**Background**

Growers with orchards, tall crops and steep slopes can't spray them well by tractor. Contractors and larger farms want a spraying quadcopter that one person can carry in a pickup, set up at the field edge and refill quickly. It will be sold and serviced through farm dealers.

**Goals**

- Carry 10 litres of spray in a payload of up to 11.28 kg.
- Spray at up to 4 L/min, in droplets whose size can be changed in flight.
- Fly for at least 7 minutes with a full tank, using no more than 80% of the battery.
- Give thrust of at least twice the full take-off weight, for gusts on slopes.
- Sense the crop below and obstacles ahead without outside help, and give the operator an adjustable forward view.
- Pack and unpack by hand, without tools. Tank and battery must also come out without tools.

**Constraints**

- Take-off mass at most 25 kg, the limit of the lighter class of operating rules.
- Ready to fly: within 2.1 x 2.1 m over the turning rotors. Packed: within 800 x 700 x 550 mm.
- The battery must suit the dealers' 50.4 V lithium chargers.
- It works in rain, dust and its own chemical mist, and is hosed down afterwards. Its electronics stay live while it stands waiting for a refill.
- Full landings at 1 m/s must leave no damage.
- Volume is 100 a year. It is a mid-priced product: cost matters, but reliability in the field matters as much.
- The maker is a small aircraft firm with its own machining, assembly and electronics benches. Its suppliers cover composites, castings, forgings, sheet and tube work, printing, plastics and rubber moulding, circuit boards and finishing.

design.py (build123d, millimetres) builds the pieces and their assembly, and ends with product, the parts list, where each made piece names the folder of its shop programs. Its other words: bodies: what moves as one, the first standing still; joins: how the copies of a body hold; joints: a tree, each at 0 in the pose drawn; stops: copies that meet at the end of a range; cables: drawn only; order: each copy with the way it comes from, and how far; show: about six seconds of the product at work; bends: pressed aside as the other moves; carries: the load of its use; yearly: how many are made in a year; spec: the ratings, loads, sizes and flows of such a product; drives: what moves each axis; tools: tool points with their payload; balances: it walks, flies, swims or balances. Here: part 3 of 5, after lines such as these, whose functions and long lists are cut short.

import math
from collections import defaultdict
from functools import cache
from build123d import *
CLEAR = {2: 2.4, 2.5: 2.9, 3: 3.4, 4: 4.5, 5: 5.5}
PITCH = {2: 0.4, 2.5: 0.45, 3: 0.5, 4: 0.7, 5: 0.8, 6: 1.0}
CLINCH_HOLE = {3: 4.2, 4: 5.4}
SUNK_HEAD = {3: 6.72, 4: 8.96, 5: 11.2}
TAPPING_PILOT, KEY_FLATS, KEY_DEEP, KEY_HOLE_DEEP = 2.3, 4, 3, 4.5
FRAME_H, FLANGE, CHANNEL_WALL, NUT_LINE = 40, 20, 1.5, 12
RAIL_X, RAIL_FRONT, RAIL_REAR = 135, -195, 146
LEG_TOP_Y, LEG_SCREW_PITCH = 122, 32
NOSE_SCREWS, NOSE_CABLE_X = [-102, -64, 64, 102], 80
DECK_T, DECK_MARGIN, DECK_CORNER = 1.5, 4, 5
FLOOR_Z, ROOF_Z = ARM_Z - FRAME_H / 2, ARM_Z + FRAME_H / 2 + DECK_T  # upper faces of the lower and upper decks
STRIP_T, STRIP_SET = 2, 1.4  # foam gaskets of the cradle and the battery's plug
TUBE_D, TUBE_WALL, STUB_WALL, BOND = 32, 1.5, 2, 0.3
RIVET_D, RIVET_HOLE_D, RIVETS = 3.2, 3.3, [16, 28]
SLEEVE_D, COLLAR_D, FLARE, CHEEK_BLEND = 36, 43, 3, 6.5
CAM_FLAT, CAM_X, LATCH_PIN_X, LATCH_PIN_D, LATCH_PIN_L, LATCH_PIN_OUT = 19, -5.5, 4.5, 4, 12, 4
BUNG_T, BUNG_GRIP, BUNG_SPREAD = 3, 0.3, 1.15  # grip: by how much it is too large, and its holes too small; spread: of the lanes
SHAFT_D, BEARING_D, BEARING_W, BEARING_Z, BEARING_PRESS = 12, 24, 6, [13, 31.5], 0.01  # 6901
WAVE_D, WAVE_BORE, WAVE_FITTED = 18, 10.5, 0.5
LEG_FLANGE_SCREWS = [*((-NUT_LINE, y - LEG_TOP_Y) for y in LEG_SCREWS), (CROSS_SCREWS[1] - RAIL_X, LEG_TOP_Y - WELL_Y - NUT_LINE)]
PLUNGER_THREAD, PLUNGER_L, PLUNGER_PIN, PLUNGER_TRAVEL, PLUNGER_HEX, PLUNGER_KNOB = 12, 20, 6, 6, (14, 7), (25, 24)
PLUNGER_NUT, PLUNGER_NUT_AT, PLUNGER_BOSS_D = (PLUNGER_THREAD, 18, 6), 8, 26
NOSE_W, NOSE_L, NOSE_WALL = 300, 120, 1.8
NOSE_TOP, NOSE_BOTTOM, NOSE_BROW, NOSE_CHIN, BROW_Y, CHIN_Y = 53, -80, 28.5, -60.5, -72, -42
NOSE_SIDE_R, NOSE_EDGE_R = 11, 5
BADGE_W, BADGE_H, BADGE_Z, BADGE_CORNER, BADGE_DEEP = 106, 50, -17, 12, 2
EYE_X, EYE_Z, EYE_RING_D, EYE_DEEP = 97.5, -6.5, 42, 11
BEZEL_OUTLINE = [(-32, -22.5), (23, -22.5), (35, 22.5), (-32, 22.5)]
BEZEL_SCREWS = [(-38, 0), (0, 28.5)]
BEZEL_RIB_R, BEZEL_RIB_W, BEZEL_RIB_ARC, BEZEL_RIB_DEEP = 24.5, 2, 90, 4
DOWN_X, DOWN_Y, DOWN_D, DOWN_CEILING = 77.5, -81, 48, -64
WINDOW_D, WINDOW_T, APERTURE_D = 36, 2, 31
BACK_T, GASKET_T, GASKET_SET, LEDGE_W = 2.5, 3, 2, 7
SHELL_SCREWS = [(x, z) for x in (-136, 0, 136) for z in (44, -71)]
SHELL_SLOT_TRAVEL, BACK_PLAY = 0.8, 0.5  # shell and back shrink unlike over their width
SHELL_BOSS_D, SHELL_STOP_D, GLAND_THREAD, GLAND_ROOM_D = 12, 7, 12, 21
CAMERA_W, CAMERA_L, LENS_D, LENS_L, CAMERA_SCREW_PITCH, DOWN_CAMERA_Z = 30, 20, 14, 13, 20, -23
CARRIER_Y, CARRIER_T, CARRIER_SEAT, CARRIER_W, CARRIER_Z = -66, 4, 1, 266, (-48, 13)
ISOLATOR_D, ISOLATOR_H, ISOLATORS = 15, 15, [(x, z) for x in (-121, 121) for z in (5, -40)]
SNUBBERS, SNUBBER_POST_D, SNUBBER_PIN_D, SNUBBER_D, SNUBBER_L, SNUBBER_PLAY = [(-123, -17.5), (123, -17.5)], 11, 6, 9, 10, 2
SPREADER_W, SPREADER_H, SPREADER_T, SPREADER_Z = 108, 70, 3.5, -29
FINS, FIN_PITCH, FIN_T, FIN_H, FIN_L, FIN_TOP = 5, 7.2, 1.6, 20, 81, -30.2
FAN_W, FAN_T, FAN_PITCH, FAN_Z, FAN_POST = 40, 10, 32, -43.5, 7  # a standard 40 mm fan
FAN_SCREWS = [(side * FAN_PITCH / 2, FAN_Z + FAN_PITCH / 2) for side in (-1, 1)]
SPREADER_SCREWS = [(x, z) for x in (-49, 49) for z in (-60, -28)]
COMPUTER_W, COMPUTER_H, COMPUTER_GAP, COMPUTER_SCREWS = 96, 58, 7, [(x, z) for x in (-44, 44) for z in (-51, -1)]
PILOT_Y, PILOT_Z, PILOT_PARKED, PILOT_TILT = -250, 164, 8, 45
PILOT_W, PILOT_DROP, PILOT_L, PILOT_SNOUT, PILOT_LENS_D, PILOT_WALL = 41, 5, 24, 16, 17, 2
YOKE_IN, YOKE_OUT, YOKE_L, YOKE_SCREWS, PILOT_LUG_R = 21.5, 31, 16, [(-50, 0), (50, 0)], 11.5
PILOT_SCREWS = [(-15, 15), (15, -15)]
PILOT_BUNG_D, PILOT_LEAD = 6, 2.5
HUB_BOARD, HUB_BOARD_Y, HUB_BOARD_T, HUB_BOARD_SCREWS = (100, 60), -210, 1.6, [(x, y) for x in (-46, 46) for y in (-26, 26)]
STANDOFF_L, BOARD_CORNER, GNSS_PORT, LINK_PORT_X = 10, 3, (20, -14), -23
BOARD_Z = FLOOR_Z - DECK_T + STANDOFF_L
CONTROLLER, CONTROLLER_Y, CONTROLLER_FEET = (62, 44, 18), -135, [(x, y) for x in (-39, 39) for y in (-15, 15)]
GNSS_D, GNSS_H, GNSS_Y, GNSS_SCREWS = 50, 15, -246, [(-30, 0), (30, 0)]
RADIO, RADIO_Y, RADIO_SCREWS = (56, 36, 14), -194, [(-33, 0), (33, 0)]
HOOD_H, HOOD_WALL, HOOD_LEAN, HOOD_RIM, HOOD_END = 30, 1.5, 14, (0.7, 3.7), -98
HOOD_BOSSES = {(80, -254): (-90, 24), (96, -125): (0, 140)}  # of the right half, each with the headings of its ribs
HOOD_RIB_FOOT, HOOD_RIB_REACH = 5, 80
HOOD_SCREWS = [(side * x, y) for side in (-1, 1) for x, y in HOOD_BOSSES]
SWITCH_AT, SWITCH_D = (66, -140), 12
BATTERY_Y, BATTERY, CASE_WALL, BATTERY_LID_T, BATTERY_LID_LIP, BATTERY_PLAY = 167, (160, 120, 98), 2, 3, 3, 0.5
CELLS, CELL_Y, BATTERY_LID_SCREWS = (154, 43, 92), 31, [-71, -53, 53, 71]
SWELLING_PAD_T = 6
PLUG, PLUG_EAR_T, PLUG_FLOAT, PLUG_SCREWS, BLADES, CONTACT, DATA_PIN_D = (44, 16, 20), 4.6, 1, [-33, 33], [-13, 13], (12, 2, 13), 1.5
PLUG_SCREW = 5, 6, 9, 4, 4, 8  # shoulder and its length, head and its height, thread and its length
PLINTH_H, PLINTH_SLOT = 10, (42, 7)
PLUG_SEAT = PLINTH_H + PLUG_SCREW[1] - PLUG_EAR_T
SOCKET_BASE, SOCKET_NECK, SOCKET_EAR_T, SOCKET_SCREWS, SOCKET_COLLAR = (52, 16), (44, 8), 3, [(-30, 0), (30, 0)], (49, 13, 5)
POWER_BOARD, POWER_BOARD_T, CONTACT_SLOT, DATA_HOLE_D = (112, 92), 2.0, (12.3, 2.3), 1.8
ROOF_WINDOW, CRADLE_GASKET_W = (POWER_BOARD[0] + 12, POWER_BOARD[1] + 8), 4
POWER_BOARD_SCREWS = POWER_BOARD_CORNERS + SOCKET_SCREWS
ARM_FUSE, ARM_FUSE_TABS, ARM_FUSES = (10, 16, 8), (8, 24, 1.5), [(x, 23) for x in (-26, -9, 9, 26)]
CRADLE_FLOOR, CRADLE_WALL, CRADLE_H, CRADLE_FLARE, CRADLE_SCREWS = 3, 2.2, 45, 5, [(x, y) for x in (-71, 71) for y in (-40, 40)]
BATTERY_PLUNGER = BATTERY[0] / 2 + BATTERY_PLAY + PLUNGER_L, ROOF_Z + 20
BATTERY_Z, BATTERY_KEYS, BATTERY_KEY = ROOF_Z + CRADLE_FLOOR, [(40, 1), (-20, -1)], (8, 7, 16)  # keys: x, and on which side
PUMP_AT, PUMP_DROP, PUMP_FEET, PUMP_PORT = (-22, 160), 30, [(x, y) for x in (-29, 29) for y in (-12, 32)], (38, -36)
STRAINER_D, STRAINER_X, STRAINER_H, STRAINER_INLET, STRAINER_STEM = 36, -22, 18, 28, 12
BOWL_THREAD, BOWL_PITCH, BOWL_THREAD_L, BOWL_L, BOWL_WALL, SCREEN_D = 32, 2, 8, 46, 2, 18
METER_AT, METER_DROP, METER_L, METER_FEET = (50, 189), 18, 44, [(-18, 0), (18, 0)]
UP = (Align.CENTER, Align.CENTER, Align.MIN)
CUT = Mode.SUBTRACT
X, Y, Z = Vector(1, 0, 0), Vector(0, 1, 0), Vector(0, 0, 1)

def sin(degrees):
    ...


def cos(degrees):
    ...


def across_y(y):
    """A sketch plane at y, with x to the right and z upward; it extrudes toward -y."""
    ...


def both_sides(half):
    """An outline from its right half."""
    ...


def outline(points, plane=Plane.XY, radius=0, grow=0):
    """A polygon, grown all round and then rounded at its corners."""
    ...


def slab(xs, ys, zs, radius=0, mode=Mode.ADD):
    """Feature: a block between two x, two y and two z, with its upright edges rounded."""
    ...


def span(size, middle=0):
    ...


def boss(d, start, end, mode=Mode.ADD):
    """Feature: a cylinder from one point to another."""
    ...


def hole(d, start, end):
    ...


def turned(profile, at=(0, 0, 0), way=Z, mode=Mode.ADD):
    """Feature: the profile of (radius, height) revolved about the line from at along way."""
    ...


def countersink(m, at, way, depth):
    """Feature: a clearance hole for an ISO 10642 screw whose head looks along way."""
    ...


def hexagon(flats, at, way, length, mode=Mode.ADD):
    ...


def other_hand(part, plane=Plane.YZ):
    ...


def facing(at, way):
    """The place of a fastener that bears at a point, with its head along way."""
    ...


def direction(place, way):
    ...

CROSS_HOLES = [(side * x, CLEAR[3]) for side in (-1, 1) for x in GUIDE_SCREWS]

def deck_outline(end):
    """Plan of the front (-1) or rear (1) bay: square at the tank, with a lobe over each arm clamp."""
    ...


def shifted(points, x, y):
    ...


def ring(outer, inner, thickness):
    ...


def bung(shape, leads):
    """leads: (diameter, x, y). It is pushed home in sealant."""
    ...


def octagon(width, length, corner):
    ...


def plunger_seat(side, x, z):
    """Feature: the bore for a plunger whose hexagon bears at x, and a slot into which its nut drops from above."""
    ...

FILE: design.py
# ---------------------------------------------------------------- pump and meter, hanging from z = 0

def make_pump():
    """Brushless diaphragm pump: the head toward -y, suction on the left."""
    z, (port, head) = -PUMP_DROP, PUMP_PORT
    with BuildPart() as part:
        boss(46, (0, 52, z), (0, -14, z))
        extrude(outline([(-24, z - 24), (24, z - 24), (24, z + 24), (-24, z + 24)], across_y(-14), 9), amount=38)
        extrude(outline([(-13, z - 13), (13, z - 13), (13, z + 13), (-13, z + 13)], across_y(-52), 4), amount=12)
        boss(15, (-port, head, z), (port, head, z))
        for _, y in PUMP_FEET[:2]:
            slab(span(2 * PUMP_FEET[2][0] + 11), span(11, y), (-4, 0), 5)
            slab(span(30), span(8, y), (z + 12, -3))
        for x, y in PUMP_FEET:
            hole(CLEAR[4], (x, y, 0), (x, y, -4))
        turned([(0, -52), (3.03, -52), (3.03, -42), (10.4, -42), (10.4, 4), (3.03, 4), (3.03, 14), (9, 14), (9, 24), (0, 24)], (0, 0, z), -Y, CUT)
        turned([(0, -port), (STRAINER_STEM / 2, -port), (STRAINER_STEM / 2, 12 - port), (3, 12 - port), (3, port - 12), (4.1, port - 12), (4.1, port), (0, port)], (0, head, z), X, CUT)
    return part.part

def make_pump_rotor():
    with BuildPart() as part:
        turned([(0, -51.5), (3, -51.5), (3, -41.95), (10, -41.95), (10, 3.95), (3, 3.95), (3, 15), (0, 15)], (0, 0, -PUMP_DROP), -Y)
        boss(13, (1.5, -15, -PUMP_DROP), (1.5, -22, -PUMP_DROP))
    return part.part


BOWL_TOP = -STRAINER_H / 2


def make_strainer():
    """Head of the line strainer. Origin on the face of the pump's inlet, into which its swivel stem is screwed; the hose comes from +y."""
    x, rim, thread, skirt = STRAINER_X, STRAINER_D / 2, BOWL_THREAD / 2, BOWL_TOP - BOWL_THREAD_L
    with BuildPart() as part:
        turned([(0, -BOWL_TOP), (rim - 2, -BOWL_TOP), (rim, -BOWL_TOP - 2), (rim, BOWL_TOP), (thread, BOWL_TOP), (thread, skirt), (thread - 2, skirt), (thread - 2, BOWL_TOP), (0, BOWL_TOP)], X * x)
        boss(STRAINER_STEM, (x, 0, 0), (9, 0, 0))
        hexagon(14, (0, 0, 0), -X, 6)
        boss(16, (x, 0, 0), (x, STRAINER_INLET, 0))
        hole(12.2, (x, STRAINER_INLET - 12, 0), (x, STRAINER_INLET, 0))
        hole(9, (x, SCREEN_D / 2, 0), (x, STRAINER_INLET, 0))
        slab(span(10, x), (SCREEN_D / 2 + 0.3, thread - 3), (BOWL_TOP, 0), mode=CUT)
        hole(10, (x, 0, BOWL_TOP), (x, 0, 4.5))
        hole(8, (x, 0, 0), (9, 0, 0))
    return part.part


def make_strainer_bowl():
    """With the tank's coupling undone, it unscrews by hand under the rear bay, and brings the screen and the dirt with it."""
    rim, thread = STRAINER_D / 2, BOWL_THREAD / 2
    with BuildPart() as part:
        turned([(thread, 0), (rim, 0), (rim, -BOWL_THREAD_L - 3), (thread, -BOWL_THREAD_L - 5), (thread, 2 - BOWL_L), (thread - 2, -BOWL_L), (0, -BOWL_L),
                (0, BOWL_WALL - BOWL_L), (SCREEN_D / 2, BOWL_WALL - BOWL_L), (SCREEN_D / 2, 2 * BOWL_WALL - BOWL_L), (thread - BOWL_WALL, 2 * BOWL_WALL - BOWL_L), (thread - BOWL_WALL, -BOWL_THREAD_L), (thread, -BOWL_THREAD_L)])
    return part.part


def make_strainer_screen():
    with BuildPart() as part:
        turned([(SCREEN_D / 2 - 1, 0), (SCREEN_D / 2, 0), (SCREEN_D / 2, BOWL_WALL - BOWL_L), (SCREEN_D / 2 - 1, BOWL_WALL - BOWL_L)])
        with Locations((0, 0, 3 * BOWL_WALL - BOWL_L)), PolarLocations(SCREEN_D / 2 - 1, 4):
            Box(5, 10, BOWL_L - 4 * BOWL_WALL, align=UP, mode=CUT)
    return part.part


TEE_STEM, TEE_REACH = 12, 19


def make_flow_meter():
    z, end = -METER_DROP, METER_L / 2
    with BuildPart() as part:
        turned([(0, 0), (13, 0), (13, z - 8), (11, z - 10), (0, z - 10)])
        boss(15, (0, -end, z), (0, end, z))
        slab(span(2 * METER_FEET[1][0] + 9), span(10), (-3, 0), 4)
        for x, y in METER_FEET:
            hole(CLEAR[3], (x, y, 0), (x, y, -3))
        turned([(0, -end), (4.1, -end), (4.1, -10), (3, -10), (3, end - 7), (5, end - 7), (5, end), (0, end)], (0, 0, z), Y, CUT)
    return part.part


def make_hose_tee():
    """Origin on the face of its hexagon; the stem points along z."""
    with BuildPart() as part:
        hexagon(13, (0, 0, 0), Z, 4)
        boss(10, (0, 0, -6), (0, 0, TEE_STEM))
        boss(12, (-TEE_REACH, 0, TEE_STEM), (TEE_REACH, 0, TEE_STEM))
        hole(6.2, (-TEE_REACH, 0, TEE_STEM), (TEE_REACH, 0, TEE_STEM))
        hole(5, (0, 0, -6), (0, 0, TEE_STEM))
    return part.part


# ---------------------------------------------------------------- nose

NOSE_PROFILE = [(20, NOSE_BOTTOM), (CHIN_Y, NOSE_BOTTOM), (-NOSE_L, NOSE_CHIN), (-NOSE_L, NOSE_BROW), (BROW_Y, NOSE_TOP), (20, NOSE_TOP)]
CHIN_SLOPE = (NOSE_CHIN - NOSE_BOTTOM) / (NOSE_L + CHIN_Y)
LEDGE_Y = -BACK_T - GASKET_SET
BEZEL_BACK, BEZEL_FLANGE = -NOSE_L + NOSE_WALL + 8.2, 2


@cache
def nose_body(wall=0):
    with BuildPart() as part:
        extrude(outline(NOSE_PROFILE, Plane.YZ, grow=-wall), amount=NOSE_W / 2 - wall, both=True)
        fillet([edge for face in part.faces().filter_by(Plane.YZ) for edge in face.edges() if edge.center().Y < 10], NOSE_SIDE_R - wall)
        fillet([edge for edge in part.edges() if edge.center().Y < CHIN_Y + 5 and (edge.geom_type == GeomType.ELLIPSE or edge.length > NOSE_W / 2)], NOSE_EDGE_R - wall)
        split(bisect_by=across_y(1 if wall else 0), keep=Keep.TOP)
    return part.part


def nose_rim(inset, y):
    """The section at the back of the nose."""
    with BuildSketch(across_y(y), mode=Mode.PRIVATE) as sketch:
        with Locations((0, (NOSE_TOP + NOSE_BOTTOM) / 2)):
            RectangleRounded(NOSE_W - 2 * inset, NOSE_TOP - NOSE_BOTTOM - 2 * inset, max(NOSE_SIDE_R - inset, 3))
    return sketch.sketch


def badge(grow, y):
    return outline(shifted(octagon(BADGE_W, BADGE_H, BADGE_CORNER), 0, BADGE_Z), across_y(y), grow=grow)


def eye(side, points):
    return [(side * (EYE_X + x), EYE_Z + z) for x, z in points]


@cache
def make_nose_shell():
    front = -NOSE_L
    with BuildPart() as part:
        add(nose_body())
        add(nose_body(NOSE_WALL), mode=CUT)
        extrude(badge(NOSE_WALL, front + BADGE_DEEP + NOSE_WALL), amount=BADGE_DEEP + 1)
        loft([badge(0, front), badge(-BADGE_DEEP, front + BADGE_DEEP)], mode=CUT)
        with BuildSketch(across_y(LEDGE_Y)):
            add(across_y(LEDGE_Y).to_local_coords(nose_rim(1, LEDGE_Y)))
            add(across_y(LEDGE_Y).to_local_coords(nose_rim(NOSE_WALL + LEDGE_W, LEDGE_Y)), mode=CUT)
        extrude(amount=2)
        for x, z in SHELL_SCREWS:
            boss(SHELL_BOSS_D, (x, LEDGE_Y, z), (x, LEDGE_Y - 8, z))
            hole(4, (x, LEDGE_Y, z), (x, LEDGE_Y - 6.5, z))
        for side in (-1, 1):
            extrude(outline(eye(side, BEZEL_OUTLINE), across_y(front + 4), 4.5), amount=5, mode=CUT)
            for x, z in eye(side, BEZEL_SCREWS):
                boss(7, (x, front + 1, z), (x, BEZEL_BACK, z))
                hole(TAPPING_PILOT, (x, front + NOSE_WALL, z), (x, BEZEL_BACK, z))
            hole(DOWN_D, (side * DOWN_X, DOWN_Y, NOSE_BOTTOM - 1), (side * DOWN_X, DOWN_Y, NOSE_CHIN + 2))
    return part.part


def make_right_bezel():
    """Origin on the lens axis in the face of the nose: a recess with a hood round the window."""
    flange, glass = BEZEL_BACK + NOSE_L, EYE_DEEP + 1.5
    with BuildPart() as part:
        extrude(outline(BEZEL_OUTLINE, across_y(glass), 4.3, -0.2), amount=glass - 0.3)
        boss(WINDOW_D + 4, (0, glass, 0), (0, glass + WINDOW_T, 0))
        for x, z in BEZEL_SCREWS:
            with BuildSketch(across_y(flange)):
                with Locations(Pos(x * 0.85, z * 0.85) * Rot(0, 0, 90 * (x == 0))):
                    SlotCenterToCenter(math.hypot(x, z) * 0.3, 8)
                with Locations((x, z)):
                    Circle(1.6, mode=CUT)
            extrude(amount=-BEZEL_FLANGE)
        floor = [(-24, -21), (19, -21), (24, 21), (-24, 21)]
        loft([outline(BEZEL_OUTLINE, across_y(0.3), 3.3, -1.2), outline(floor, across_y(EYE_DEEP), 3.3)], ruled=True, mode=CUT)
        turned([(APERTURE_D / 2, glass), (EYE_RING_D / 2 + 0.5, glass), (EYE_RING_D / 2 + 0.5, 1.5), (EYE_RING_D / 2 - 1, 1.5), (APERTURE_D / 2, EYE_DEEP)], way=Y)
        with BuildSketch(across_y(BEZEL_RIB_DEEP)):
            with BuildLine(mode=Mode.PRIVATE):
                rib = CenterArc((0, 0), BEZEL_RIB_R, 180 - BEZEL_RIB_ARC / 2, BEZEL_RIB_ARC)
            SlotArc(rib, BEZEL_RIB_W)
        extrude(amount=BEZEL_RIB_DEEP - glass)
        hole(APERTURE_D, (0, 0, 0), (0, glass, 0))
        hole(WINDOW_D + 0.3, (0, glass, 0), (0, glass + WINDOW_T, 0))
    return part.part


def make_left_bezel():
    return other_hand(make_right_bezel())


def make_downward_hood():
    """Origin on the lens axis under the window. Bonded into the sloping chin."""
    chin = NOSE_BOTTOM + (CHIN_Y - DOWN_Y) * CHIN_SLOPE - DOWN_CEILING
    skin = Plane((0, 0, chin), x_dir=X, z_dir=(0, CHIN_SLOPE, 1))
    with BuildPart() as part:
        boss(DOWN_D - 0.2, (0, 0, -20), (0, 0, WINDOW_T + 1.5))
        split(bisect_by=skin.offset(0.1), keep=Keep.TOP)
        with BuildSketch(skin.offset(NOSE_WALL)):
            Circle(DOWN_D / 2 + 4)
        extrude(amount=1.5)
        hole(DOWN_D - 2.6, (0, 0, -20), (0, 0, 0))
        hole(APERTURE_D, (0, 0, 0), (0, 0, 5))
        hole(WINDOW_D + 0.3, (0, 0, 1.5), (0, 0, 5))
    return part.part


def make_window():
    with BuildPart() as part:
        Cylinder(WINDOW_D / 2, WINDOW_T, align=UP)
    return part.part


def make_nose_gasket():
    with BuildPart() as part:
        with BuildSketch():
            add(across_y(0).to_local_coords(nose_rim(NOSE_WALL + 0.3, 0)))
            add(across_y(0).to_local_coords(nose_rim(NOSE_WALL + LEDGE_W, 0)), mode=CUT)
            with Locations(*SHELL_SCREWS):
                Circle(SHELL_BOSS_D / 2)
                Circle(SHELL_STOP_D / 2 + 0.2, mode=CUT)
        extrude(amount=GASKET_T)
    return part.part


ISOLATOR_Y = CARRIER_Y + CARRIER_T - CARRIER_SEAT + ISOLATOR_H
SNUBBER_Y = CARRIER_Y + CARRIER_T / 2 - CARRIER_SEAT + SNUBBER_L / 2
FIN_WINDOW = FIN_TOP - (FINS - 1) * FIN_PITCH - FIN_T / 2 - 1, FAN_SCREWS[0][1] + FAN_POST / 2 + 1


def make_nose_back():
    """Stops reach through the gasket, so that the shell's screws pull up solid and the foam keeps its squeeze.
    The two middle holes centre the shell; those in the corners are slotted across the nose."""
    with BuildPart() as part:
        extrude(nose_rim(NOSE_WALL + BACK_PLAY, 0), amount=BACK_T)
        for x, z in ISOLATORS:
            boss(13, (x, -1, z), (x, ISOLATOR_Y, z))
            hole(9, (x, 0, z), (x, ISOLATOR_Y + 2.5, z))
            hole(CLEAR[4], (x, 0, z), (x, ISOLATOR_Y, z))
        for side in (-1, 1):
            slab(span(2, side * ISOLATORS[2][0]), (-1, ISOLATOR_Y + 1), (ISOLATORS[1][1] + 6, ISOLATORS[0][1] - 6))
            for z in (24, -20):
                slab((side * (SPREADER_W / 2 + 2), side * (NOSE_W / 2 - 14)), (-1, -9), span(1.5, z))
        slab(span(NOSE_W - 28), (-1, -9), span(1.5, 24))
        for x, z in SNUBBERS:
            boss(SNUBBER_POST_D, (x, -1, z), (x, SNUBBER_Y, z))
            boss(SNUBBER_PIN_D, (x, SNUBBER_Y, z), (x, SNUBBER_Y - SNUBBER_L, z))
            hole(SNUBBER_POST_D - 4, (x, 0, z), (x, ISOLATOR_Y + 8, z))
        slab(span(FIN_L + 2), (1, -BACK_T - 1), FIN_WINDOW, mode=CUT)
        for x, z in SHELL_SCREWS:
            boss(SHELL_STOP_D, (x, -1, z), (x, LEDGE_Y, z))
        with BuildSketch(across_y(0)):
            with Locations(*((x, z) for x, z in SHELL_SCREWS if not x)):
                Circle(CLEAR[3] / 2)
            with Locations(*((x, z) for x, z in SHELL_SCREWS if x)):
                SlotCenterToCenter(SHELL_SLOT_TRAVEL, CLEAR[3])
        extrude(amount=-LEDGE_Y, mode=CUT)
        for x, z in COMPUTER_SCREWS:
            hole(4, (x, -BACK_T, z), (x, 1 - BACK_T, z))
        holes = [(CLEAR[3], SPREADER_SCREWS), (CLEAR[4], [(x, 0) for x in NOSE_SCREWS]), (GLAND_THREAD + 0.2, [(NOSE_CABLE_X, 0)])]
        for d, points in holes:
            for x, z in points:
                hole(d, (x, 0, z), (x, -BACK_T, z))
    return part.part


def make_heat_spreader():
    """Lies in x and y as it hangs in x and z. Its fins reach through the back of the nose, under the frame, and are open to both sides.
    Under the fan they shed 0.55 W/K and the shell 0.1, so that 19 W warm it by 30 K with the rotors stopped."""
    with BuildPart() as part:
        slab(span(SPREADER_W), span(SPREADER_H, SPREADER_Z), (0, SPREADER_T), 4)
        with BuildSketch() as fins:
            with Locations(*((0, FIN_TOP - k * FIN_PITCH) for k in range(FINS))):
                Rectangle(FIN_L, FIN_T)
            with Locations(*FAN_SCREWS):
                Rectangle(FAN_POST, FAN_POST)
            fillet([v for v in fins.vertices() if abs(v.Y - FIN_TOP - FIN_T / 2) < 0.01 and abs(v.X) < FAN_W], 2.7)
        extrude(amount=-FIN_H)
        for x, y in SPREADER_SCREWS + COMPUTER_SCREWS:
            hole(3, (x, y, 0), (x, y, SPREADER_T))
        for x, y in FAN_SCREWS:
            hole(3, (x, y, -FIN_H), (x, y, 8 - FIN_H))
            hole(3 - PITCH[3], (x, y, -FIN_H), (x, y, 10 - FIN_H))
    return part.part


def make_fan():
    """It blows toward -z."""
    with BuildPart() as part:
        with BuildSketch():
            RectangleRounded(FAN_W, FAN_W, 3)
            Circle(FAN_W / 2 - 1, mode=CUT)
            with GridLocations(FAN_PITCH, FAN_PITCH, 2, 2):
                Circle(CLEAR[3] / 2, mode=CUT)
        extrude(amount=FAN_T)
        Cylinder(10, FAN_T - 0.5, align=UP)
        with PolarLocations(14, 4, 45):
            Box(12, 2, 1.5, align=UP)
        with Locations((0, 0, FAN_T / 2 + 0.5)), PolarLocations(13.3, 7):
            Box(9, 9, 0.8, rotation=(35, 0, 0))
    return part.part


COMPUTER_Z = (COMPUTER_SCREWS[0][1] + COMPUTER_SCREWS[1][1]) / 2
THERMAL_PAD = (50, 36, 1)


def make_thermal_pad():
    with BuildPart() as part:
        slab(span(THERMAL_PAD[0]), span(THERMAL_PAD[1], COMPUTER_Z), (0, THERMAL_PAD[2]))
    return part.part


def make_vision_computer():
    board = COMPUTER_GAP + 1.6
    with BuildPart() as part:
        slab(span(COMPUTER_W), span(COMPUTER_H, COMPUTER_Z), (COMPUTER_GAP, board), 3)
        slab(span(70), span(45, COMPUTER_Z), (4, COMPUTER_GAP))
        slab(span(THERMAL_PAD[0]), span(THERMAL_PAD[1], COMPUTER_Z), (THERMAL_PAD[2], 4))
        for side in (-1, 1):
            for y in (-10, 8):
                slab(span(6, side * 33), span(14, COMPUTER_Z + y), (board, board + 5))
        slab(span(24), span(8, COMPUTER_Z + 22), (board, board + 8))
        slab(span(22), span(30, COMPUTER_Z - 6), (board, board + 3))
        for x, y in COMPUTER_SCREWS:
            boss(6, (x, y, 0), (x, y, COMPUTER_GAP))
            hole(3.2, (x, y, 0), (x, y, board))
    return part.part


CAMERA_SEATS = [(side * x, z, height) for side in (-1, 1) for x, z, height in ((EYE_X, EYE_Z, CAMERA_W), (DOWN_X, DOWN_CAMERA_Z - CAMERA_L / 2, CAMERA_L))]
CAMERA_SCREWS = [(x + step, z) for x, z, _ in CAMERA_SEATS for step in span(CAMERA_SCREW_PITCH)]
CARRIER_WINDOWS = [(side * 28, -17.5, 48, 45) for side in (-1, 1)] + [(side * 68, -6.5, 18, 23) for side in (-1, 1)]


def camera_seat(x, y, height):
    """Wider than the camera, whose edges would meet the round corners."""
    return outline(shifted(both_sides([(CAMERA_W / 2 + 1.6, -height / 2 - 0.05), (CAMERA_W / 2 + 1.6, height / 2 + 0.05)]), x, y), Plane.XY.offset(CARRIER_T), 1.8)


def make_camera_carrier():
    """Lies in x and y as it stands in x and z. All four seats are milled in one setting."""
    with BuildPart() as part:
        slab(span(CARRIER_W), CARRIER_Z, (0, CARRIER_T), 6)
        for x, y, height in CAMERA_SEATS:
            extrude(camera_seat(x, y, height), amount=-CARRIER_SEAT, mode=CUT)
        for x, y, width, height in CARRIER_WINDOWS:
            slab(span(width, x), span(height, y), (0, CARRIER_T), 6, CUT)
        for d, points in ((CLEAR[3], CAMERA_SCREWS), (CLEAR[4], ISOLATORS), (SNUBBER_D + 2 * SNUBBER_PLAY, SNUBBERS)):
            for x, y in points:
                hole(d, (x, y, 0), (x, y, CARRIER_T))
    return part.part


def make_snubber():
    """The carrier sags 0.4 mm per g and meets it at 5 g. Even crushed flat, it leaves the downward lenses 1 mm clear of their windows."""
    return ring(SNUBBER_D, SNUBBER_PIN_D, SNUBBER_L)


def make_stereo_camera():
    """Looks along z; it can be screwed on by its back or by one side."""
    with BuildPart() as part:
        slab(span(CAMERA_W), span(CAMERA_W), (0, CAMERA_L), 2)
        turned([(0, CAMERA_L), (9, CAMERA_L), (9, CAMERA_L + 4), (6, CAMERA_L + 4), (6, CAMERA_L + 7), (LENS_D / 2 + 1, CAMERA_L + 7), (LENS_D / 2 + 1, CAMERA_L + LENS_L),
                (LENS_D / 2 - 1, CAMERA_L + LENS_L), (LENS_D / 2 - 1, CAMERA_L + LENS_L - 1), (0, CAMERA_L + LENS_L - 0.3)])
        for x in span(CAMERA_SCREW_PITCH):
            hole(3, (x, 0, 0), (x, 0, 6))
            hole(3, (x, CAMERA_W / 2, CAMERA_L / 2), (x, CAMERA_W / 2 - 6, CAMERA_L / 2))
    return part.part


def make_isolator(d=ISOLATOR_D, waist=ISOLATOR_D - 2):
    """Silicone gel between two tapped plates. Cameras and controller swing at under 30 Hz, well below the 65 Hz and more of the blades."""
    with BuildPart() as part:
        rim, plate = d / 2, 1.5
        turned([(2, 0), (rim, 0), (rim, plate), (waist / 2, ISOLATOR_H / 2), (rim, ISOLATOR_H - plate), (rim, ISOLATOR_H), (2, ISOLATOR_H), (2, ISOLATOR_H - 5), (0, ISOLATOR_H - 5), (0, 5), (2, 5)])
    return part.part


# ---------------------------------------------------------------- pilot camera

YOKE_TOP, YOKE_T = FLOOR_Z - DECK_T - PILOT_Z, 4
PILOT_LUGS = [math.degrees(math.acos((YOKE_L / 2 + 2) / PILOT_LUG_R)) - turn for turn in (0, PILOT_TILT)]
PILOT_FRONT = -PILOT_L / 2 - PILOT_SNOUT


def make_camera_yoke():
    leg = [(YOKE_IN, -15), (YOKE_IN + 5, -9), (YOKE_OUT, -2), (YOKE_OUT, 7), (38, 22), (44, YOKE_TOP), (37, YOKE_TOP), (28, 24), (YOKE_IN + 3, 7), (YOKE_IN, 7)]
    with BuildPart() as part:
        for side in (-1, 1):
            extrude(outline([(side * x, z) for x, z in leg], across_y(0)), amount=YOKE_L / 2, both=True)
        slab(span(62), span(YOKE_L), (22, 27))
        for x, _ in YOKE_SCREWS:  # the fan draws its air between these feet
            slab((math.copysign(YOKE_OUT + 3, x), x + math.copysign(6, x)), span(YOKE_L), (YOKE_TOP - YOKE_T, YOKE_TOP), 3)
        hole(4.2, (-YOKE_OUT, 0, 0), (YOKE_OUT, 0, 0))
        for x, y in YOKE_SCREWS:
            hole(CLEAR[4], (x, y, YOKE_TOP), (x, y, YOKE_TOP - YOKE_T))
    return part.part


def pilot_section(width, y, radius):
    return outline(shifted(both_sides([(width / 2, -width / 2), (width / 2, width / 2)]), 0, -PILOT_DROP), across_y(y), radius)


def make_pilot_housing():
    """The lugs on its sides meet the yoke at both ends of the tilt."""
    back, shoulder, wall = PILOT_L / 2, -PILOT_L / 2, PILOT_WALL
    with BuildPart() as part:
        extrude(pilot_section(PILOT_W, back, 2.5), amount=PILOT_L)
        loft([pilot_section(PILOT_W, shoulder, 2.5), pilot_section(PILOT_LENS_D + 3, PILOT_FRONT, 2.5)], ruled=True)
        boss(PILOT_LENS_D, (0, PILOT_FRONT, -PILOT_DROP), (0, PILOT_FRONT - 3, -PILOT_DROP))
        extrude(pilot_section(PILOT_W - 2 * wall, back, 1), amount=PILOT_L, mode=CUT)
        loft([pilot_section(PILOT_W - 2 * wall - 1, shoulder, 1), pilot_section(19.4, shoulder - 4, 1)], ruled=True, mode=CUT)
        hole(14.2, (0, shoulder, -PILOT_DROP), (0, PILOT_FRONT - 3, -PILOT_DROP))
        for side in (-1, 1):
            boss(10, (side * (YOKE_IN - 9), 0, 0), (side * YOKE_IN, 0, 0))
            hole(4.95, (side * (YOKE_IN - 7.5), 0, 0), (side * YOKE_IN, 0, 0))
            for way, angle in zip((-1, 1), PILOT_LUGS):
                y, z = way * PILOT_LUG_R * cos(angle), PILOT_LUG_R * sin(angle)
                boss(4, (side * (PILOT_W / 2 - 1), y, z), (side * (YOKE_IN + 3), y, z))
        slab(span(PILOT_W + 0.4), (back, PILOT_L), span(2 * PILOT_W), mode=CUT)
        for x, z in shifted(PILOT_SCREWS, 0, -PILOT_DROP):
            boss(8, (x, shoulder, z), (x, back, z))
            hole(TAPPING_PILOT, (x, back - 10, z), (x, back, z))
    return part.part


def make_pilot_back():
    """Its two fingers press the camera module into the snout."""
    with BuildPart() as part:
        extrude(pilot_section(PILOT_W, PILOT_L / 2 + PILOT_WALL, 2.5), amount=PILOT_WALL)
        for x in (-7, 7):
            slab(span(2, x), (0, PILOT_L / 2), span(14, -PILOT_DROP))
        for x, z in shifted(PILOT_SCREWS, 0, -PILOT_DROP):
            hole(3.2, (x, 0, z), (x, PILOT_L, z))
        hole(PILOT_BUNG_D, (0, 0, -PILOT_DROP), (0, PILOT_L, -PILOT_DROP))
    return part.part


def make_pilot_bung():
    """Closes the back round the lead."""
    return bung(Circle((PILOT_BUNG_D + BUNG_GRIP) / 2), [(PILOT_LEAD, 0, 0)])


def make_pilot_camera():
    with BuildPart() as part:
        extrude(pilot_section(19, 0, 1.5), amount=PILOT_L / 2 + 4)
        turned([(0, PILOT_L / 2), (7, PILOT_L / 2), (7, 2.5 - PILOT_FRONT), (5, 2.5 - PILOT_FRONT), (5, 2 - PILOT_FRONT), (0, 3 - PILOT_FRONT)], (0, 0, -PILOT_DROP), -Y)
    return part.part


KNOB_STUD = 16


def make_clamp_knob():
    with BuildPart() as part:
        turned([(0, -KNOB_STUD), (2, -KNOB_STUD), (2, 0), (6, 0), (6, 4), (8.5, 5), (8.5, 13), (7.5, 14), (0, 14)])
        with BuildSketch(Plane.XY.offset(4)):
            with PolarLocations(9.2, 10):
                Circle(1.4)
        extrude(amount=10, mode=CUT)
    return part.part


def make_wing_screw():
    with BuildPart() as part:
        turned([(0, -KNOB_STUD), (2, -KNOB_STUD), (2, 0), (5.5, 0), (6.5, 5), (0, 5)])
        with BuildSketch(across_y(0)):
            with Locations((0, 12)):
                SlotOverall(19, 13, rotation=90)
                SlotOverall(11, 4, rotation=90, mode=CUT)
        extrude(amount=2.5, both=True)
    return part.part


# ---------------------------------------------------------------- avionics

def bare_board(size, thickness, screws):
    with BuildPart() as part:
        with BuildSketch():
            RectangleRounded(*size, BOARD_CORNER)
            with Locations(*screws):
                Circle(1.6, mode=CUT)
        extrude(amount=thickness)
    return part.part


def make_power_board():
    with BuildPart() as part:
        add(bare_board(POWER_BOARD, POWER_BOARD_T, POWER_BOARD_SCREWS))
        with BuildSketch():
            Circle(DATA_HOLE_D / 2)
            with Locations(*((x, 0) for x in BLADES)):
                SlotOverall(*CONTACT_SLOT)
        extrude(amount=POWER_BOARD_T, mode=CUT)
    return part.part


def make_arm_fuse():
    """One in the plus feed of each arm, soldered by its end tabs."""
    with BuildPart() as part:
        for (width, length, height), radius in ((ARM_FUSE, 1), (ARM_FUSE_TABS, 0)):
            slab(span(width), span(length), (0, height), radius)
    return part.part


def make_signal_hub():
    return bare_board(HUB_BOARD, HUB_BOARD_T, HUB_BOARD_SCREWS)


def eared(screws, d, thickness):
    """Feature: the flange of a bought module."""
    xs, ys = [x for x, _ in screws], [y for _, y in screws]
    slab((min(xs) - d - 1, max(xs) + d + 1), (min(ys) - d - 1, max(ys) + d + 1), (0, thickness), d)
    for x, y in screws:
        hole(CLEAR[d], (x, y, 0), (x, y, thickness))


def make_flight_controller():
    with BuildPart() as part:
        slab(span(CONTROLLER[0]), span(CONTROLLER[1]), (0, CONTROLLER[2]), 5)
        chamfer(part.faces().sort_by(Axis.Z)[-1].edges(), 1.5)
        eared(CONTROLLER_FEET, 4, 2)
        for width, x in ((34, 0), (8, LINK_PORT_X)):
            slab(span(width, x), span(2, -CONTROLLER[1] / 2), (4, 10), mode=CUT)
        slab(span(12, GNSS_PORT[0]), span(6, GNSS_PORT[1]), (CONTROLLER[2] - 1, CONTROLLER[2]), mode=CUT)
    return part.part


def make_satellite_receiver():
    with BuildPart() as part:
        Cylinder(GNSS_D / 2, GNSS_H, align=UP)
        fillet(part.faces().sort_by(Axis.Z)[-1].edges(), 5)
        eared(GNSS_SCREWS, 3, 2)
    return part.part


def make_radio():
    with BuildPart() as part:
        slab(span(RADIO[0]), span(RADIO[1]), (0, RADIO[2]), 3)
        eared(RADIO_SCREWS, 3, 2)
        for side in (-1, 1):
            turned([(0, 0), (3, 0), (3, 8), (4, 9), (3.2, 52), (0, 53)], (side * RADIO[0] / 2, -11, 9), X * side)
    return part.part


def hood_plan(z, inset):
    return outline([(x, min(y, HOOD_END)) for x, y in deck_outline(-1)], Plane.XY.offset(z), 9.7 - min(inset, HOOD_RIM[1]), -inset)


def hood_body(wall):
    lean = HOOD_H * sin(HOOD_LEAN) / cos(HOOD_LEAN)
    with BuildPart() as part:
        top = HOOD_H - wall
        loft([hood_plan(GASKET_SET, HOOD_RIM[0] + wall), hood_plan(top, HOOD_RIM[0] + wall + lean * top / HOOD_H)], ruled=True)
        fillet(part.faces().sort_by(Axis.Z)[-1].edges(), 6 - wall)
    return part.part


HOOD_SEAT = 3


def hood_ribs():
    """From each boss to the walls, over the heads of the roof's screws."""
    with BuildPart() as part:
        with BuildSketch(Plane.XY.offset(HOOD_RIB_FOOT)):
            with Locations(*(Pos(x, y) * Rot(0, 0, heading) for (x, y), headings in HOOD_BOSSES.items() for heading in headings)):
                Rectangle(HOOD_RIB_REACH, HOOD_WALL, align=(Align.MIN, Align.CENTER))
            mirror(about=Plane.YZ)
        extrude(amount=HOOD_H)
        add(hood_body(HOOD_WALL / 2), mode=Mode.INTERSECT)
    return part.part


def make_avionics_hood():
    """Its bosses stand on the roof near the corners. Ribs hand the screws' pull to the walls, which keep the gasket under the rim squeezed."""
    with BuildPart() as part:
        add(hood_body(0))
        add(hood_body(HOOD_WALL), mode=CUT)
        extrude(hood_plan(GASKET_SET, HOOD_RIM[0] + 1), amount=HOOD_WALL)
        extrude(hood_plan(GASKET_SET, HOOD_RIM[1]), amount=HOOD_WALL, mode=CUT)
        add(hood_ribs())
        for x, y in HOOD_SCREWS:
            boss(10, (x, y, 0), (x, y, HOOD_H - 0.5))
            hole(7, (x, y, HOOD_SEAT), (x, y, HOOD_H))
            hole(CLEAR[3], (x, y, 0), (x, y, HOOD_H))
        hole(SWITCH_D + 0.2, (*SWITCH_AT, HOOD_H - 3), (*SWITCH_AT, HOOD_H))
    return part.part


def make_hood_gasket():
    return gasket(hood_plan(0, HOOD_RIM[0]), hood_plan(0, HOOD_RIM[1]), GASKET_T)


def make_safety_switch():
    with BuildPart() as part:
        turned([(0, -20), (5, -20), (5, -12), (SWITCH_D / 2, -12), (SWITCH_D / 2, 0), (7, 0), (6.2, 1.5), (4.5, 1.5), (4.5, 1.2), (0, 1.2)])
    return part.part


SWITCH_NUT, GLAND_NUT = (SWITCH_D, 14, 2), (GLAND_THREAD, 17, 5)


def make_panel_nut(d, flats, height):
    with BuildPart() as part:
        hexagon(flats, (0, 0, 0), Z, height)
        hole(d, (0, 0, 0), (0, 0, height))
    return part.part


def make_cable_gland():
    """As tightened on its cable."""
    thread = GLAND_THREAD / 2
    with BuildPart() as part:
        hexagon(15, (0, 0, 0), Z, 3.5)
        turned([(0, -8), (thread, -8), (thread, 5.5), (8.35, 5.5), (8.35, 16), (6, 22), (0, 22)])
        turned([(0, -8), (3.6, -8), (3.6, 12), (2, 14), (2, 22), (0, 22)], mode=CUT)
    return part.part


def make_grommet(hole_d, bore_d):
    """Its membrane, once pierced, closes round the hose or lead."""
    rim, groove, bore = hole_d / 2 + 2, hole_d / 2, bore_d / 2
    with BuildPart() as part:
        turned([(bore, -1.5), (rim - 0.7, -1.5), (rim, 0), (groove, 0), (groove, DECK_T), (rim, DECK_T), (rim - 0.7, DECK_T + 1.5), (bore, DECK_T + 1.5)])
    return part.part


# ---------------------------------------------------------------- battery

SOCKET_SEAL_T, SOCKET_SEAL_SET = 3, 2
SOCKET_FOOT = BOARD_Z + POWER_BOARD_T
BMS = (84, 10, 56)


def plate(size, z, radius, grow=0):
    """A centred rectangle with round corners, at a height."""
    return outline(both_sides([(size[0] / 2, -size[1] / 2), (size[0] / 2, size[1] / 2)]), Plane.XY.offset(z), radius + grow, grow)


def make_battery_cradle():
    """Its flared walls and keyways line the pack up before the contacts meet. The keyways drain it, and a collar keeps spills from the socket."""
    straight, key, (x, z) = CRADLE_H - CRADLE_FLARE, BATTERY_KEY[0] / 2 + BATTERY_PLAY, BATTERY_PLUNGER
    with BuildPart() as part:
        for grow, floor, mode in ((BATTERY_PLAY + CRADLE_WALL, 0, Mode.ADD), (BATTERY_PLAY, CRADLE_FLOOR, CUT)):
            loft([plate(BATTERY, floor, 6, grow), plate(BATTERY, straight, 6, grow), plate(BATTERY, CRADLE_H, 6, grow + CRADLE_FLARE)], ruled=True, mode=mode)
        for at, side in BATTERY_KEYS:
            keyway = shifted(both_sides([(key, CRADLE_FLOOR), (key, straight), (key + CRADLE_FLARE, CRADLE_H)]), at, 0)
            extrude(outline(keyway, across_y(0)), amount=-side * BATTERY[1], mode=CUT)
        for side in (-1, 1):
            boss(PLUNGER_BOSS_D, (side * (x - PLUNGER_L + 1), 0, z - ROOF_Z), (side * x, 0, z - ROOF_Z))
            plunger_seat(side, x, z - ROOF_Z)
        extrude(plate(SOCKET_COLLAR, CRADLE_FLOOR, 4), amount=SOCKET_COLLAR[2])
        extrude(plate(SOCKET_NECK, 0, 1.5, 0.5), amount=CRADLE_H, mode=CUT)
        extrude(plate(ROOF_WINDOW, 0, 8, CRADLE_GASKET_W + 0.3) - plate(ROOF_WINDOW, 0, 8, -0.3), amount=STRIP_SET, mode=CUT)
        for at in level(CRADLE_SCREWS, CRADLE_FLOOR):
            countersink(3, at, Z, CRADLE_FLOOR)
    return part.part

def gasket(outer, inner, thickness, holes=()):
    """outer and inner: its outlines; holes: (diameter, x)."""
    with BuildPart() as part:
        extrude(outer, amount=thickness)
        extrude(inner, amount=thickness, mode=CUT)
        for d, x in holes:
            hole(d, (x, 0, 0), (x, 0, thickness))
    return part.part


def make_cradle_gasket():
    return gasket(plate(ROOF_WINDOW, 0, 8, CRADLE_GASKET_W), plate(ROOF_WINDOW, 0, 8), STRIP_T)


def make_socket_seal():
    return gasket(plate(SOCKET_BASE, 0, 2), plate(SOCKET_NECK, 0, 1.5), SOCKET_SEAL_T)


PLUG_FOOT, PLUG_HOLE_D = (2 * PLUG_SCREWS[1] + 12, PLUG[1]), PLUG_SCREW[0] + 2 * PLUG_FLOAT


def make_plug_gasket():
    return gasket(plate(PLUG_FOOT, 0, 3), plate(PLINTH_SLOT, 0, 1), STRIP_T, [(PLUG_HOLE_D, x) for x in PLUG_SCREWS])


def make_battery_case():
    """Turned round, it stands on its keys, clear of the contacts. The plug sits on a plinth, over the cradle's collar."""
    (width, length, height), (key_w, key_out, key_h) = BATTERY, BATTERY_KEY
    gap, rib, rib_top, pocket = CELL_Y - CELLS[1] / 2 - 0.3, BMS[0] / 2 + 0.3, height - BATTERY_LID_LIP - 0.5, BATTERY_PLUNGER[1] - BATTERY_Z
    with BuildPart() as part:
        slab(span(width), span(length), (0, height), 6)
        chamfer(part.faces().sort_by(Axis.Z)[0].edges(), 1)
        for x, side in BATTERY_KEYS:
            slab(span(key_w, x), (side * (length / 2 - CASE_WALL), side * (length / 2 + key_out)), (0, key_h))
        slab(span(width - 2 * CASE_WALL), span(length - 2 * CASE_WALL), (CASE_WALL, height), 2, CUT)
        slab(span(2 * rib), span(2 * gap), (1, PLINTH_H))
        for side in (-1, 1):
            slab((side * rib, side * (width / 2 - 1)), span(1.5), (1, rib_top))
            slab((side * rib, side * (rib + 1.5)), span(2 * gap), (1, rib_top))
            for face in (-1, 1):  # flats for the cells to bear on
                slab((side * rib, side * (rib + 18)), (face * gap, face * (gap - 1.2)), (1, rib_top))
            boss(PLUNGER_PIN + 6, (side * (width / 2 - 1), 0, pocket), (side * (width / 2 - PLUNGER_TRAVEL - 2), 0, pocket))
            hole(PLUNGER_PIN + 2 * BATTERY_PLAY + 0.2, (side * width / 2, 0, pocket), (side * (width / 2 - PLUNGER_TRAVEL - 0.5), 0, pocket))
        for x in BATTERY_LID_SCREWS:
            boss(7, (x, 0, height - 16), (x, 0, height))
            hole(TAPPING_PILOT, (x, 0, height - 12), (x, 0, height))
        extrude(plate(SOCKET_COLLAR, 0, 4, 1), amount=SOCKET_COLLAR[2] + 1, mode=CUT)
        extrude(plate(PLINTH_SLOT, 0, 1), amount=PLINTH_H, mode=CUT)
        for x in PLUG_SCREWS:
            hole(5, (x, 0, PLINTH_H - PLUG_SCREW[5] - 0.6), (x, 0, PLINTH_H))
    return part.part


def make_battery_lid():
    """Its lip is bedded all round in butyl that never sets, so that it unscrews for new cells."""
    width, length, _ = BATTERY
    with BuildPart() as part:
        slab(span(width), span(length), (0, BATTERY_LID_T), 6)
        chamfer(part.faces().sort_by(Axis.Z)[-1].edges(), 1)
        with BuildSketch(across_y(0)):
            add(outline([(-47, -20), (47, -20), (47, 29), (-47, 29)], radius=10))
            add(outline([(-41, -20), (41, -20), (41, 24), (-41, 24)], radius=6), mode=CUT)
            with Locations((0, 1)):
                Rectangle(100, 30, align=(Align.CENTER, Align.MAX), mode=CUT)
        extrude(amount=7, both=True)
        extrude(plate(BATTERY, 0, 6, -CASE_WALL - 0.2) - plate(BATTERY, 0, 6, -CASE_WALL - 1.7), amount=-BATTERY_LID_LIP)
        for x in BATTERY_LID_SCREWS:
            hole(3.2, (x, 0, 0), (x, 0, BATTERY_LID_T))
    return part.part


def make_cell_block():
    """Six pouch cells in series, taped into one block."""
    length, thickness, height = CELLS
    with BuildPart() as part:
        slab(span(length), span(thickness), (0, height), 1.5)
        with BuildSketch(Plane.YZ):
            with Locations((0, height)), GridLocations(thickness / 6, 0, 5, 1):
                Rectangle(0.8, 3)
        extrude(amount=length, both=True, mode=CUT)
    return part.part


CELL_PAD_T = BATTERY[2] - CASE_WALL - CELLS[2] + 1


def make_cell_pad():
    with BuildPart() as part:
        slab(span(CELLS[0] - 10), span(CELLS[1] - 6), (0, CELL_PAD_T), 4)
    return part.part


def make_swelling_pad():
    """Between a cell block and the wall, it gives way to the 4 mm by which the pouches grow with age."""
    with BuildPart() as part:
        slab(span(CELLS[0] - 6), span(CELLS[2] - 6), (0, SWELLING_PAD_T), 4)
    return part.part


def make_battery_monitor():
    with BuildPart() as part:
        slab(span(BMS[0]), span(BMS[1]), (0, BMS[2]), 1)
    return part.part


def make_battery_plug():
    """It floats on two shoulder screws, and its flared slots draw it onto the blades."""
    slot = CONTACT[0] + 0.2, CONTACT[1] + 0.1
    with BuildPart() as part:
        extrude(plate(PLUG, 0, 2), amount=PLUG[2])
        extrude(plate(PLUG_FOOT, 0, 3), amount=PLUG_EAR_T)
        for x in BLADES:
            loft([Pos(x, 0, 0) * plate(slot, z, 0.1, grow) for z, grow in ((0, 1.5), (2, 0), (CONTACT[2], 0))], ruled=True, mode=CUT)
        turned([(0, 0), (DATA_PIN_D / 2 + 1.5, 0), (DATA_PIN_D / 2 + 0.05, 2), (DATA_PIN_D / 2 + 0.05, CONTACT[2]), (0, CONTACT[2])], mode=CUT)
        for x in PLUG_SCREWS:
            hole(PLUG_HOLE_D, (x, 0, 0), (x, 0, PLUG_EAR_T))
    return part.part


def make_battery_socket():
    """Screwed to the standoffs through the board, so that its solder carries no load. The middle pin is the pack's data line."""
    base, neck = ROOF_Z - SOCKET_SEAL_SET - SOCKET_FOOT, BATTERY_Z + SOCKET_COLLAR[2] - SOCKET_FOOT
    tip, tail, half = BATTERY_Z + PLUG_SEAT + CONTACT[2] - 0.8 - SOCKET_FOOT, -POWER_BOARD_T - 1.5, CONTACT[1] / 2
    with BuildPart() as part:
        extrude(plate(SOCKET_BASE, 0, 2), amount=base)
        extrude(plate(SOCKET_NECK, 0, 1.5), amount=neck)
        extrude(plate((2 * SOCKET_SCREWS[1][0] + 8, 8), 0, 3), amount=SOCKET_EAR_T)
        for x in BLADES:
            extrude(outline(both_sides([(half, neck), (half, tip - 1.5), (0.3, tip)]), Plane.YZ.offset(x)), amount=CONTACT[0] / 2, both=True)
            slab(span(CONTACT[0], x), span(CONTACT[1]), (tail, 0), 0.9)
        boss(DATA_PIN_D, (0, 0, tail), (0, 0, tip - 3))
        for x, y in SOCKET_SCREWS:
            hole(CLEAR[3], (x, y, 0), (x, y, SOCKET_EAR_T))
    return part.part


# ---------------------------------------------------------------- standard parts

SCREW_HEADS = {"ISO4762": {2.5: (4.5, 2.5, 2), 3: (5.5, 3, 2.5), 4: (7, 4, 3)}, "ISO7380": {3: (5.7, 1.65, 2), 4: (7.6, 2.2, 2.5), 5: (9.5, 2.75, 3)}}


@cache
def make_screw(standard, m, length):
    r, tip = m / 2, [(0, -length), (0.39 * m, -length), (m / 2, 0.12 * m - length)]
    with BuildPart() as part:
        if standard == "ISO10642":
            turned([*tip, (r, r - SUNK_HEAD[m] / 2), (SUNK_HEAD[m] / 2, 0), (0, 0)])
            hexagon({3: 2, 4: 2.5, 5: 3}[m], (0, 0, 0), -Z, 0.4 * m, CUT)
        elif standard == "ISO4026":
            turned([*tip, (r, 0), (0, 0)])
            hexagon(r, (0, 0, 0), -Z, 0.4 * m, CUT)
        elif standard == "TAPPING":
            turned([(0, -length), (0.3, -length), (r, 2.3 - length), (r, 0), (2.75, 0), (2.75, 1.4), (1.8, 2.4), (0, 2.4)])
            for x, y in ((2.8, 0.7), (0.7, 2.8)):
                slab(span(x), span(y), (1.1, 2.4), mode=CUT)
        else:
            d, height, key = SCREW_HEADS[standard][m]
            crown = [(d / 2, 0.9 * height), (0.45 * d, height)] if standard == "ISO4762" else [(d / 2, 0.15 * height), (0.4 * d, 0.6 * height), (0.24 * d, height)]
            turned([*tip, (r, 0), (d / 2, 0), *crown, (0, height)])
            hexagon(key, (0, 0, height), -Z, 0.55 * height, CUT)
    return part.part


@cache
def make_nut(m):
    flats, height, total = {3: (5.5, 2.4, 4), 4: (7, 3.2, 5)}[m]
    with BuildPart() as part:
        hexagon(flats, (0, 0, 0), Z, height)
        turned([(0, height), (0.47 * flats, height), (0.4 * flats, total), (0, total)])
        hole(m, (0, 0, 0), (0, 0, total))
    return part.part


@cache
def make_clinch_nut(m):
    body, height = {3: (6.3, 1.5), 4: (7.9, 2)}[m]
    with BuildPart() as part:
        turned([(m / 2, -0.9), (CLINCH_HOLE[m] / 2, -0.9), (CLINCH_HOLE[m] / 2, 0), (body / 2, 0), (body / 2, height), (m / 2, height)])
    return part.part


def make_standoff():
    return ring(CLINCH_HOLE[3], 3, STANDOFF_L)


def make_insert(m, length):
    with BuildPart() as part:
        turned([(m / 2, 0), (m / 2 + 0.5, 0), (m / 2 + 0.5, -length), (m / 2, -length)])
    return part.part


def make_dowel():
    r = LATCH_PIN_D / 2
    with BuildPart() as part:
        turned([(0, 0), (r - 0.4, 0), (r, 0.4), (r, LATCH_PIN_L - 0.4), (r - 0.4, LATCH_PIN_L), (0, LATCH_PIN_L)])
    return part.part


def make_wave_washer():
    return ring(WAVE_D, WAVE_BORE, WAVE_FITTED)  # the room that its waves take up


def make_rivet():
    """As set, through the socket's sleeve and the tube."""
    r, back = RIVET_D / 2, TUBE_D / 2 - TUBE_WALL - SLEEVE_D / 2
    with BuildPart() as part:
        turned([(0, 0.4), (1, 0.4), (1, 1.3), (2.2, 1.05), (3.35, 0.45), (3.35, 0), (r, 0), (r, back - 0.05), (2.3, back - 0.3), (2.3, back - 1.5), (1.7, back - RIVET_D), (0, back - RIVET_D)])
    return part.part


def make_shoulder_screw(d, length, head, height, m, thread_length):
    """Origin under its shoulder."""
    tip, r, neck = -thread_length, m / 2, 0.39 * m
    with BuildPart() as part:
        turned([(0, tip), (r - 0.4, tip), (r, tip + 0.4), (r, -1), (neck, -1), (neck, 0), (d / 2, 0), (d / 2, length), (head / 2, length),
                (head / 2, length + height - 0.4), (head / 2 - 0.4, length + height), (0, length + height)])
        hexagon(d / 2, (0, 0, length + height), -Z, height / 2, CUT)
    return part.part


def make_inner_ring():
    return ring(15.8, SHAFT_D, BEARING_W)


def make_outer_ring():
    with BuildPart() as part:
        turned([(10.2, 0), (BEARING_D / 2, 0), (BEARING_D / 2, BEARING_W), (10.2, BEARING_W), (10.2, BEARING_W - 0.3), (7.93, BEARING_W - 0.3), (7.93, 0.3), (10.2, 0.3)])
    return part.part


# ---------------------------------------------------------------- where each copy goes, in the order of assembly

PLACES, BODIES = defaultdict(list), defaultdict(list, frame=[])
JOINS, JOINTS, STOPS, BENDS, DRIVES, ORDER, SCREWS = [], [], [], [], [], [], {}
SCREW_NAMES = {"ISO4762": "Cap screw M", "ISO7380": "Button screw M", "ISO10642": "Countersunk screw M", "ISO4026": "Set screw M", "TAPPING": "Tapping screw "}
HOME = Location()


def rounded(vector):
    return [round(v, 4) for v in vector]


def fit(piece, place, body="frame"):
    PLACES[piece].append(place)
    BODIES[body].append(name := f"{piece}-{len(PLACES[piece])}")
    return name


def move(steps, names, way, travel):
    """way: the side that the copies come from, or a list of moves out of their place."""
    steps.append({"put": names, "path": [rounded(v) for v in way]} if isinstance(way, list) else {"put": names, "from": rounded(way), "travel": travel})


def put(steps, piece, places, body="frame", way=None, travel=40, join=None):
    """Fits copies in one step, from their own +z unless a way is given; join: (copy, how)."""
    several = isinstance(places, list)
    places = places if several else [places]
    names = [fit(piece, place, body) for place in places]
    move(steps, names, direction(places[0], Z) if way is None else way, travel)
    JOINS.extend([name, *join] for name in names if join)
    return names if several else names[0]


def put_group(steps, name, group, way, travel):
    steps.append({"group": name, "steps": group})
    move(steps, [f"@{name}"], way, travel)


def screw(steps, standard, m, length, frame, points, way, body="frame"):
    piece = f"{SCREW_NAMES[standard]}{m}x{length}"
    SCREWS[piece] = standard, m, length
    return put(steps, piece, [frame * facing(at, way) for at in points], body, travel=length + 2)


def level(points, z):
    return [(x, y, z) for x, y in points]


def depth(points, y):
    return [(x, y, z) for x, z in points]


def joint(name, on, frame, axis, kind="hinge", **more):
    JOINTS.append({"name": name, "type": kind, "on": on, "moves": name, "at": rounded(frame.position), "axis": rounded(direction(frame, axis)), **more})


def stop(name, ends, between):
    STOPS.extend({"joint": name, "at": end, "between": between} for end in ends)


def through_bolt(steps, length, frame, at, way, flats):
    screw(steps, "ISO7380", 3, length, frame, [at + way * (flats / 2)], way)
    put(steps, "Lock nut M3", frame * facing(at - way * (flats / 2), -way), travel=6)


def mirrored(place):
    """The place of the other hand's piece on the left side."""
    x, z = direction(place, X), direction(place, Z)
    return Plane((-place.position.X, place.position.Y, place.position.Z), x_dir=(x.X, -x.Y, -x.Z), z_dir=(-z.X, z.Y, z.Z)).location


def fit_floor(piece, standoffs, nuts, grommets):
    steps = []
    floor = put(steps, piece, Pos(0, 0, FLOOR_Z - DECK_T))
    put(steps, "Clinch standoff", [Pos(x, y, FLOOR_Z - DECK_T) for x, y in standoffs], way=-Z, travel=12, join=(floor, "press"))
    for m, points in nuts.items():
        put(steps, f"Clinch nut M{m}", [Pos(x, y, FLOOR_Z) for x, y in points], travel=5, join=(floor, "press"))
    for grommet, points in grommets.items():
        put(steps, grommet, [Pos(x, y, FLOOR_Z - DECK_T) for x, y in points], travel=6, join=(floor, "snap"))
    put_group(ORDER, piece.lower(), steps, Z, 30)


def fit_channel(piece, place, screws, guides=False, underneath=()):
    steps = []
    name = put(steps, piece, place)
    for side in (-1, 1):
        lower = direction(place, Z * side).Z < 0
        nuts = [place * facing((x, NUT_LINE, side * (FRAME_H / 2 - CHANNEL_WALL)), -Z * side) for x in [*screws, *underneath * lower]]
        put(steps, "Clinch nut M4", nuts, way=[direction(place, Z) * (-5 * side), direction(place, Y) * FLANGE], join=(name, "press"))
    if piece == "Nose beam":
        put(steps, "Clinch nut M4", [place * facing((x, CHANNEL_WALL, 0), Y) for x in NOSE_SCREWS], travel=25, join=(name, "press"))
    if guides:
        put(steps, "Tank guide", [place * Rot(180, 0, 0), place * Rot(0, 0, 180)], way=direction(place, -Y), travel=10)
        screw(steps, "TAPPING", 2.9, 9.5, place, [(x, CHANNEL_WALL, 0) for x, _ in CROSS_HOLES], Y)
    put_group(ORDER, name.lower(), steps, Z, 50)
    return name


LEG_SOCKET_SCREWS = [(side * (RAIL_X + x), end * (LEG_TOP_Y - y)) for side in (-1, 1) for end in (-1, 1) for x, y in LEG_FLANGE_SCREWS]
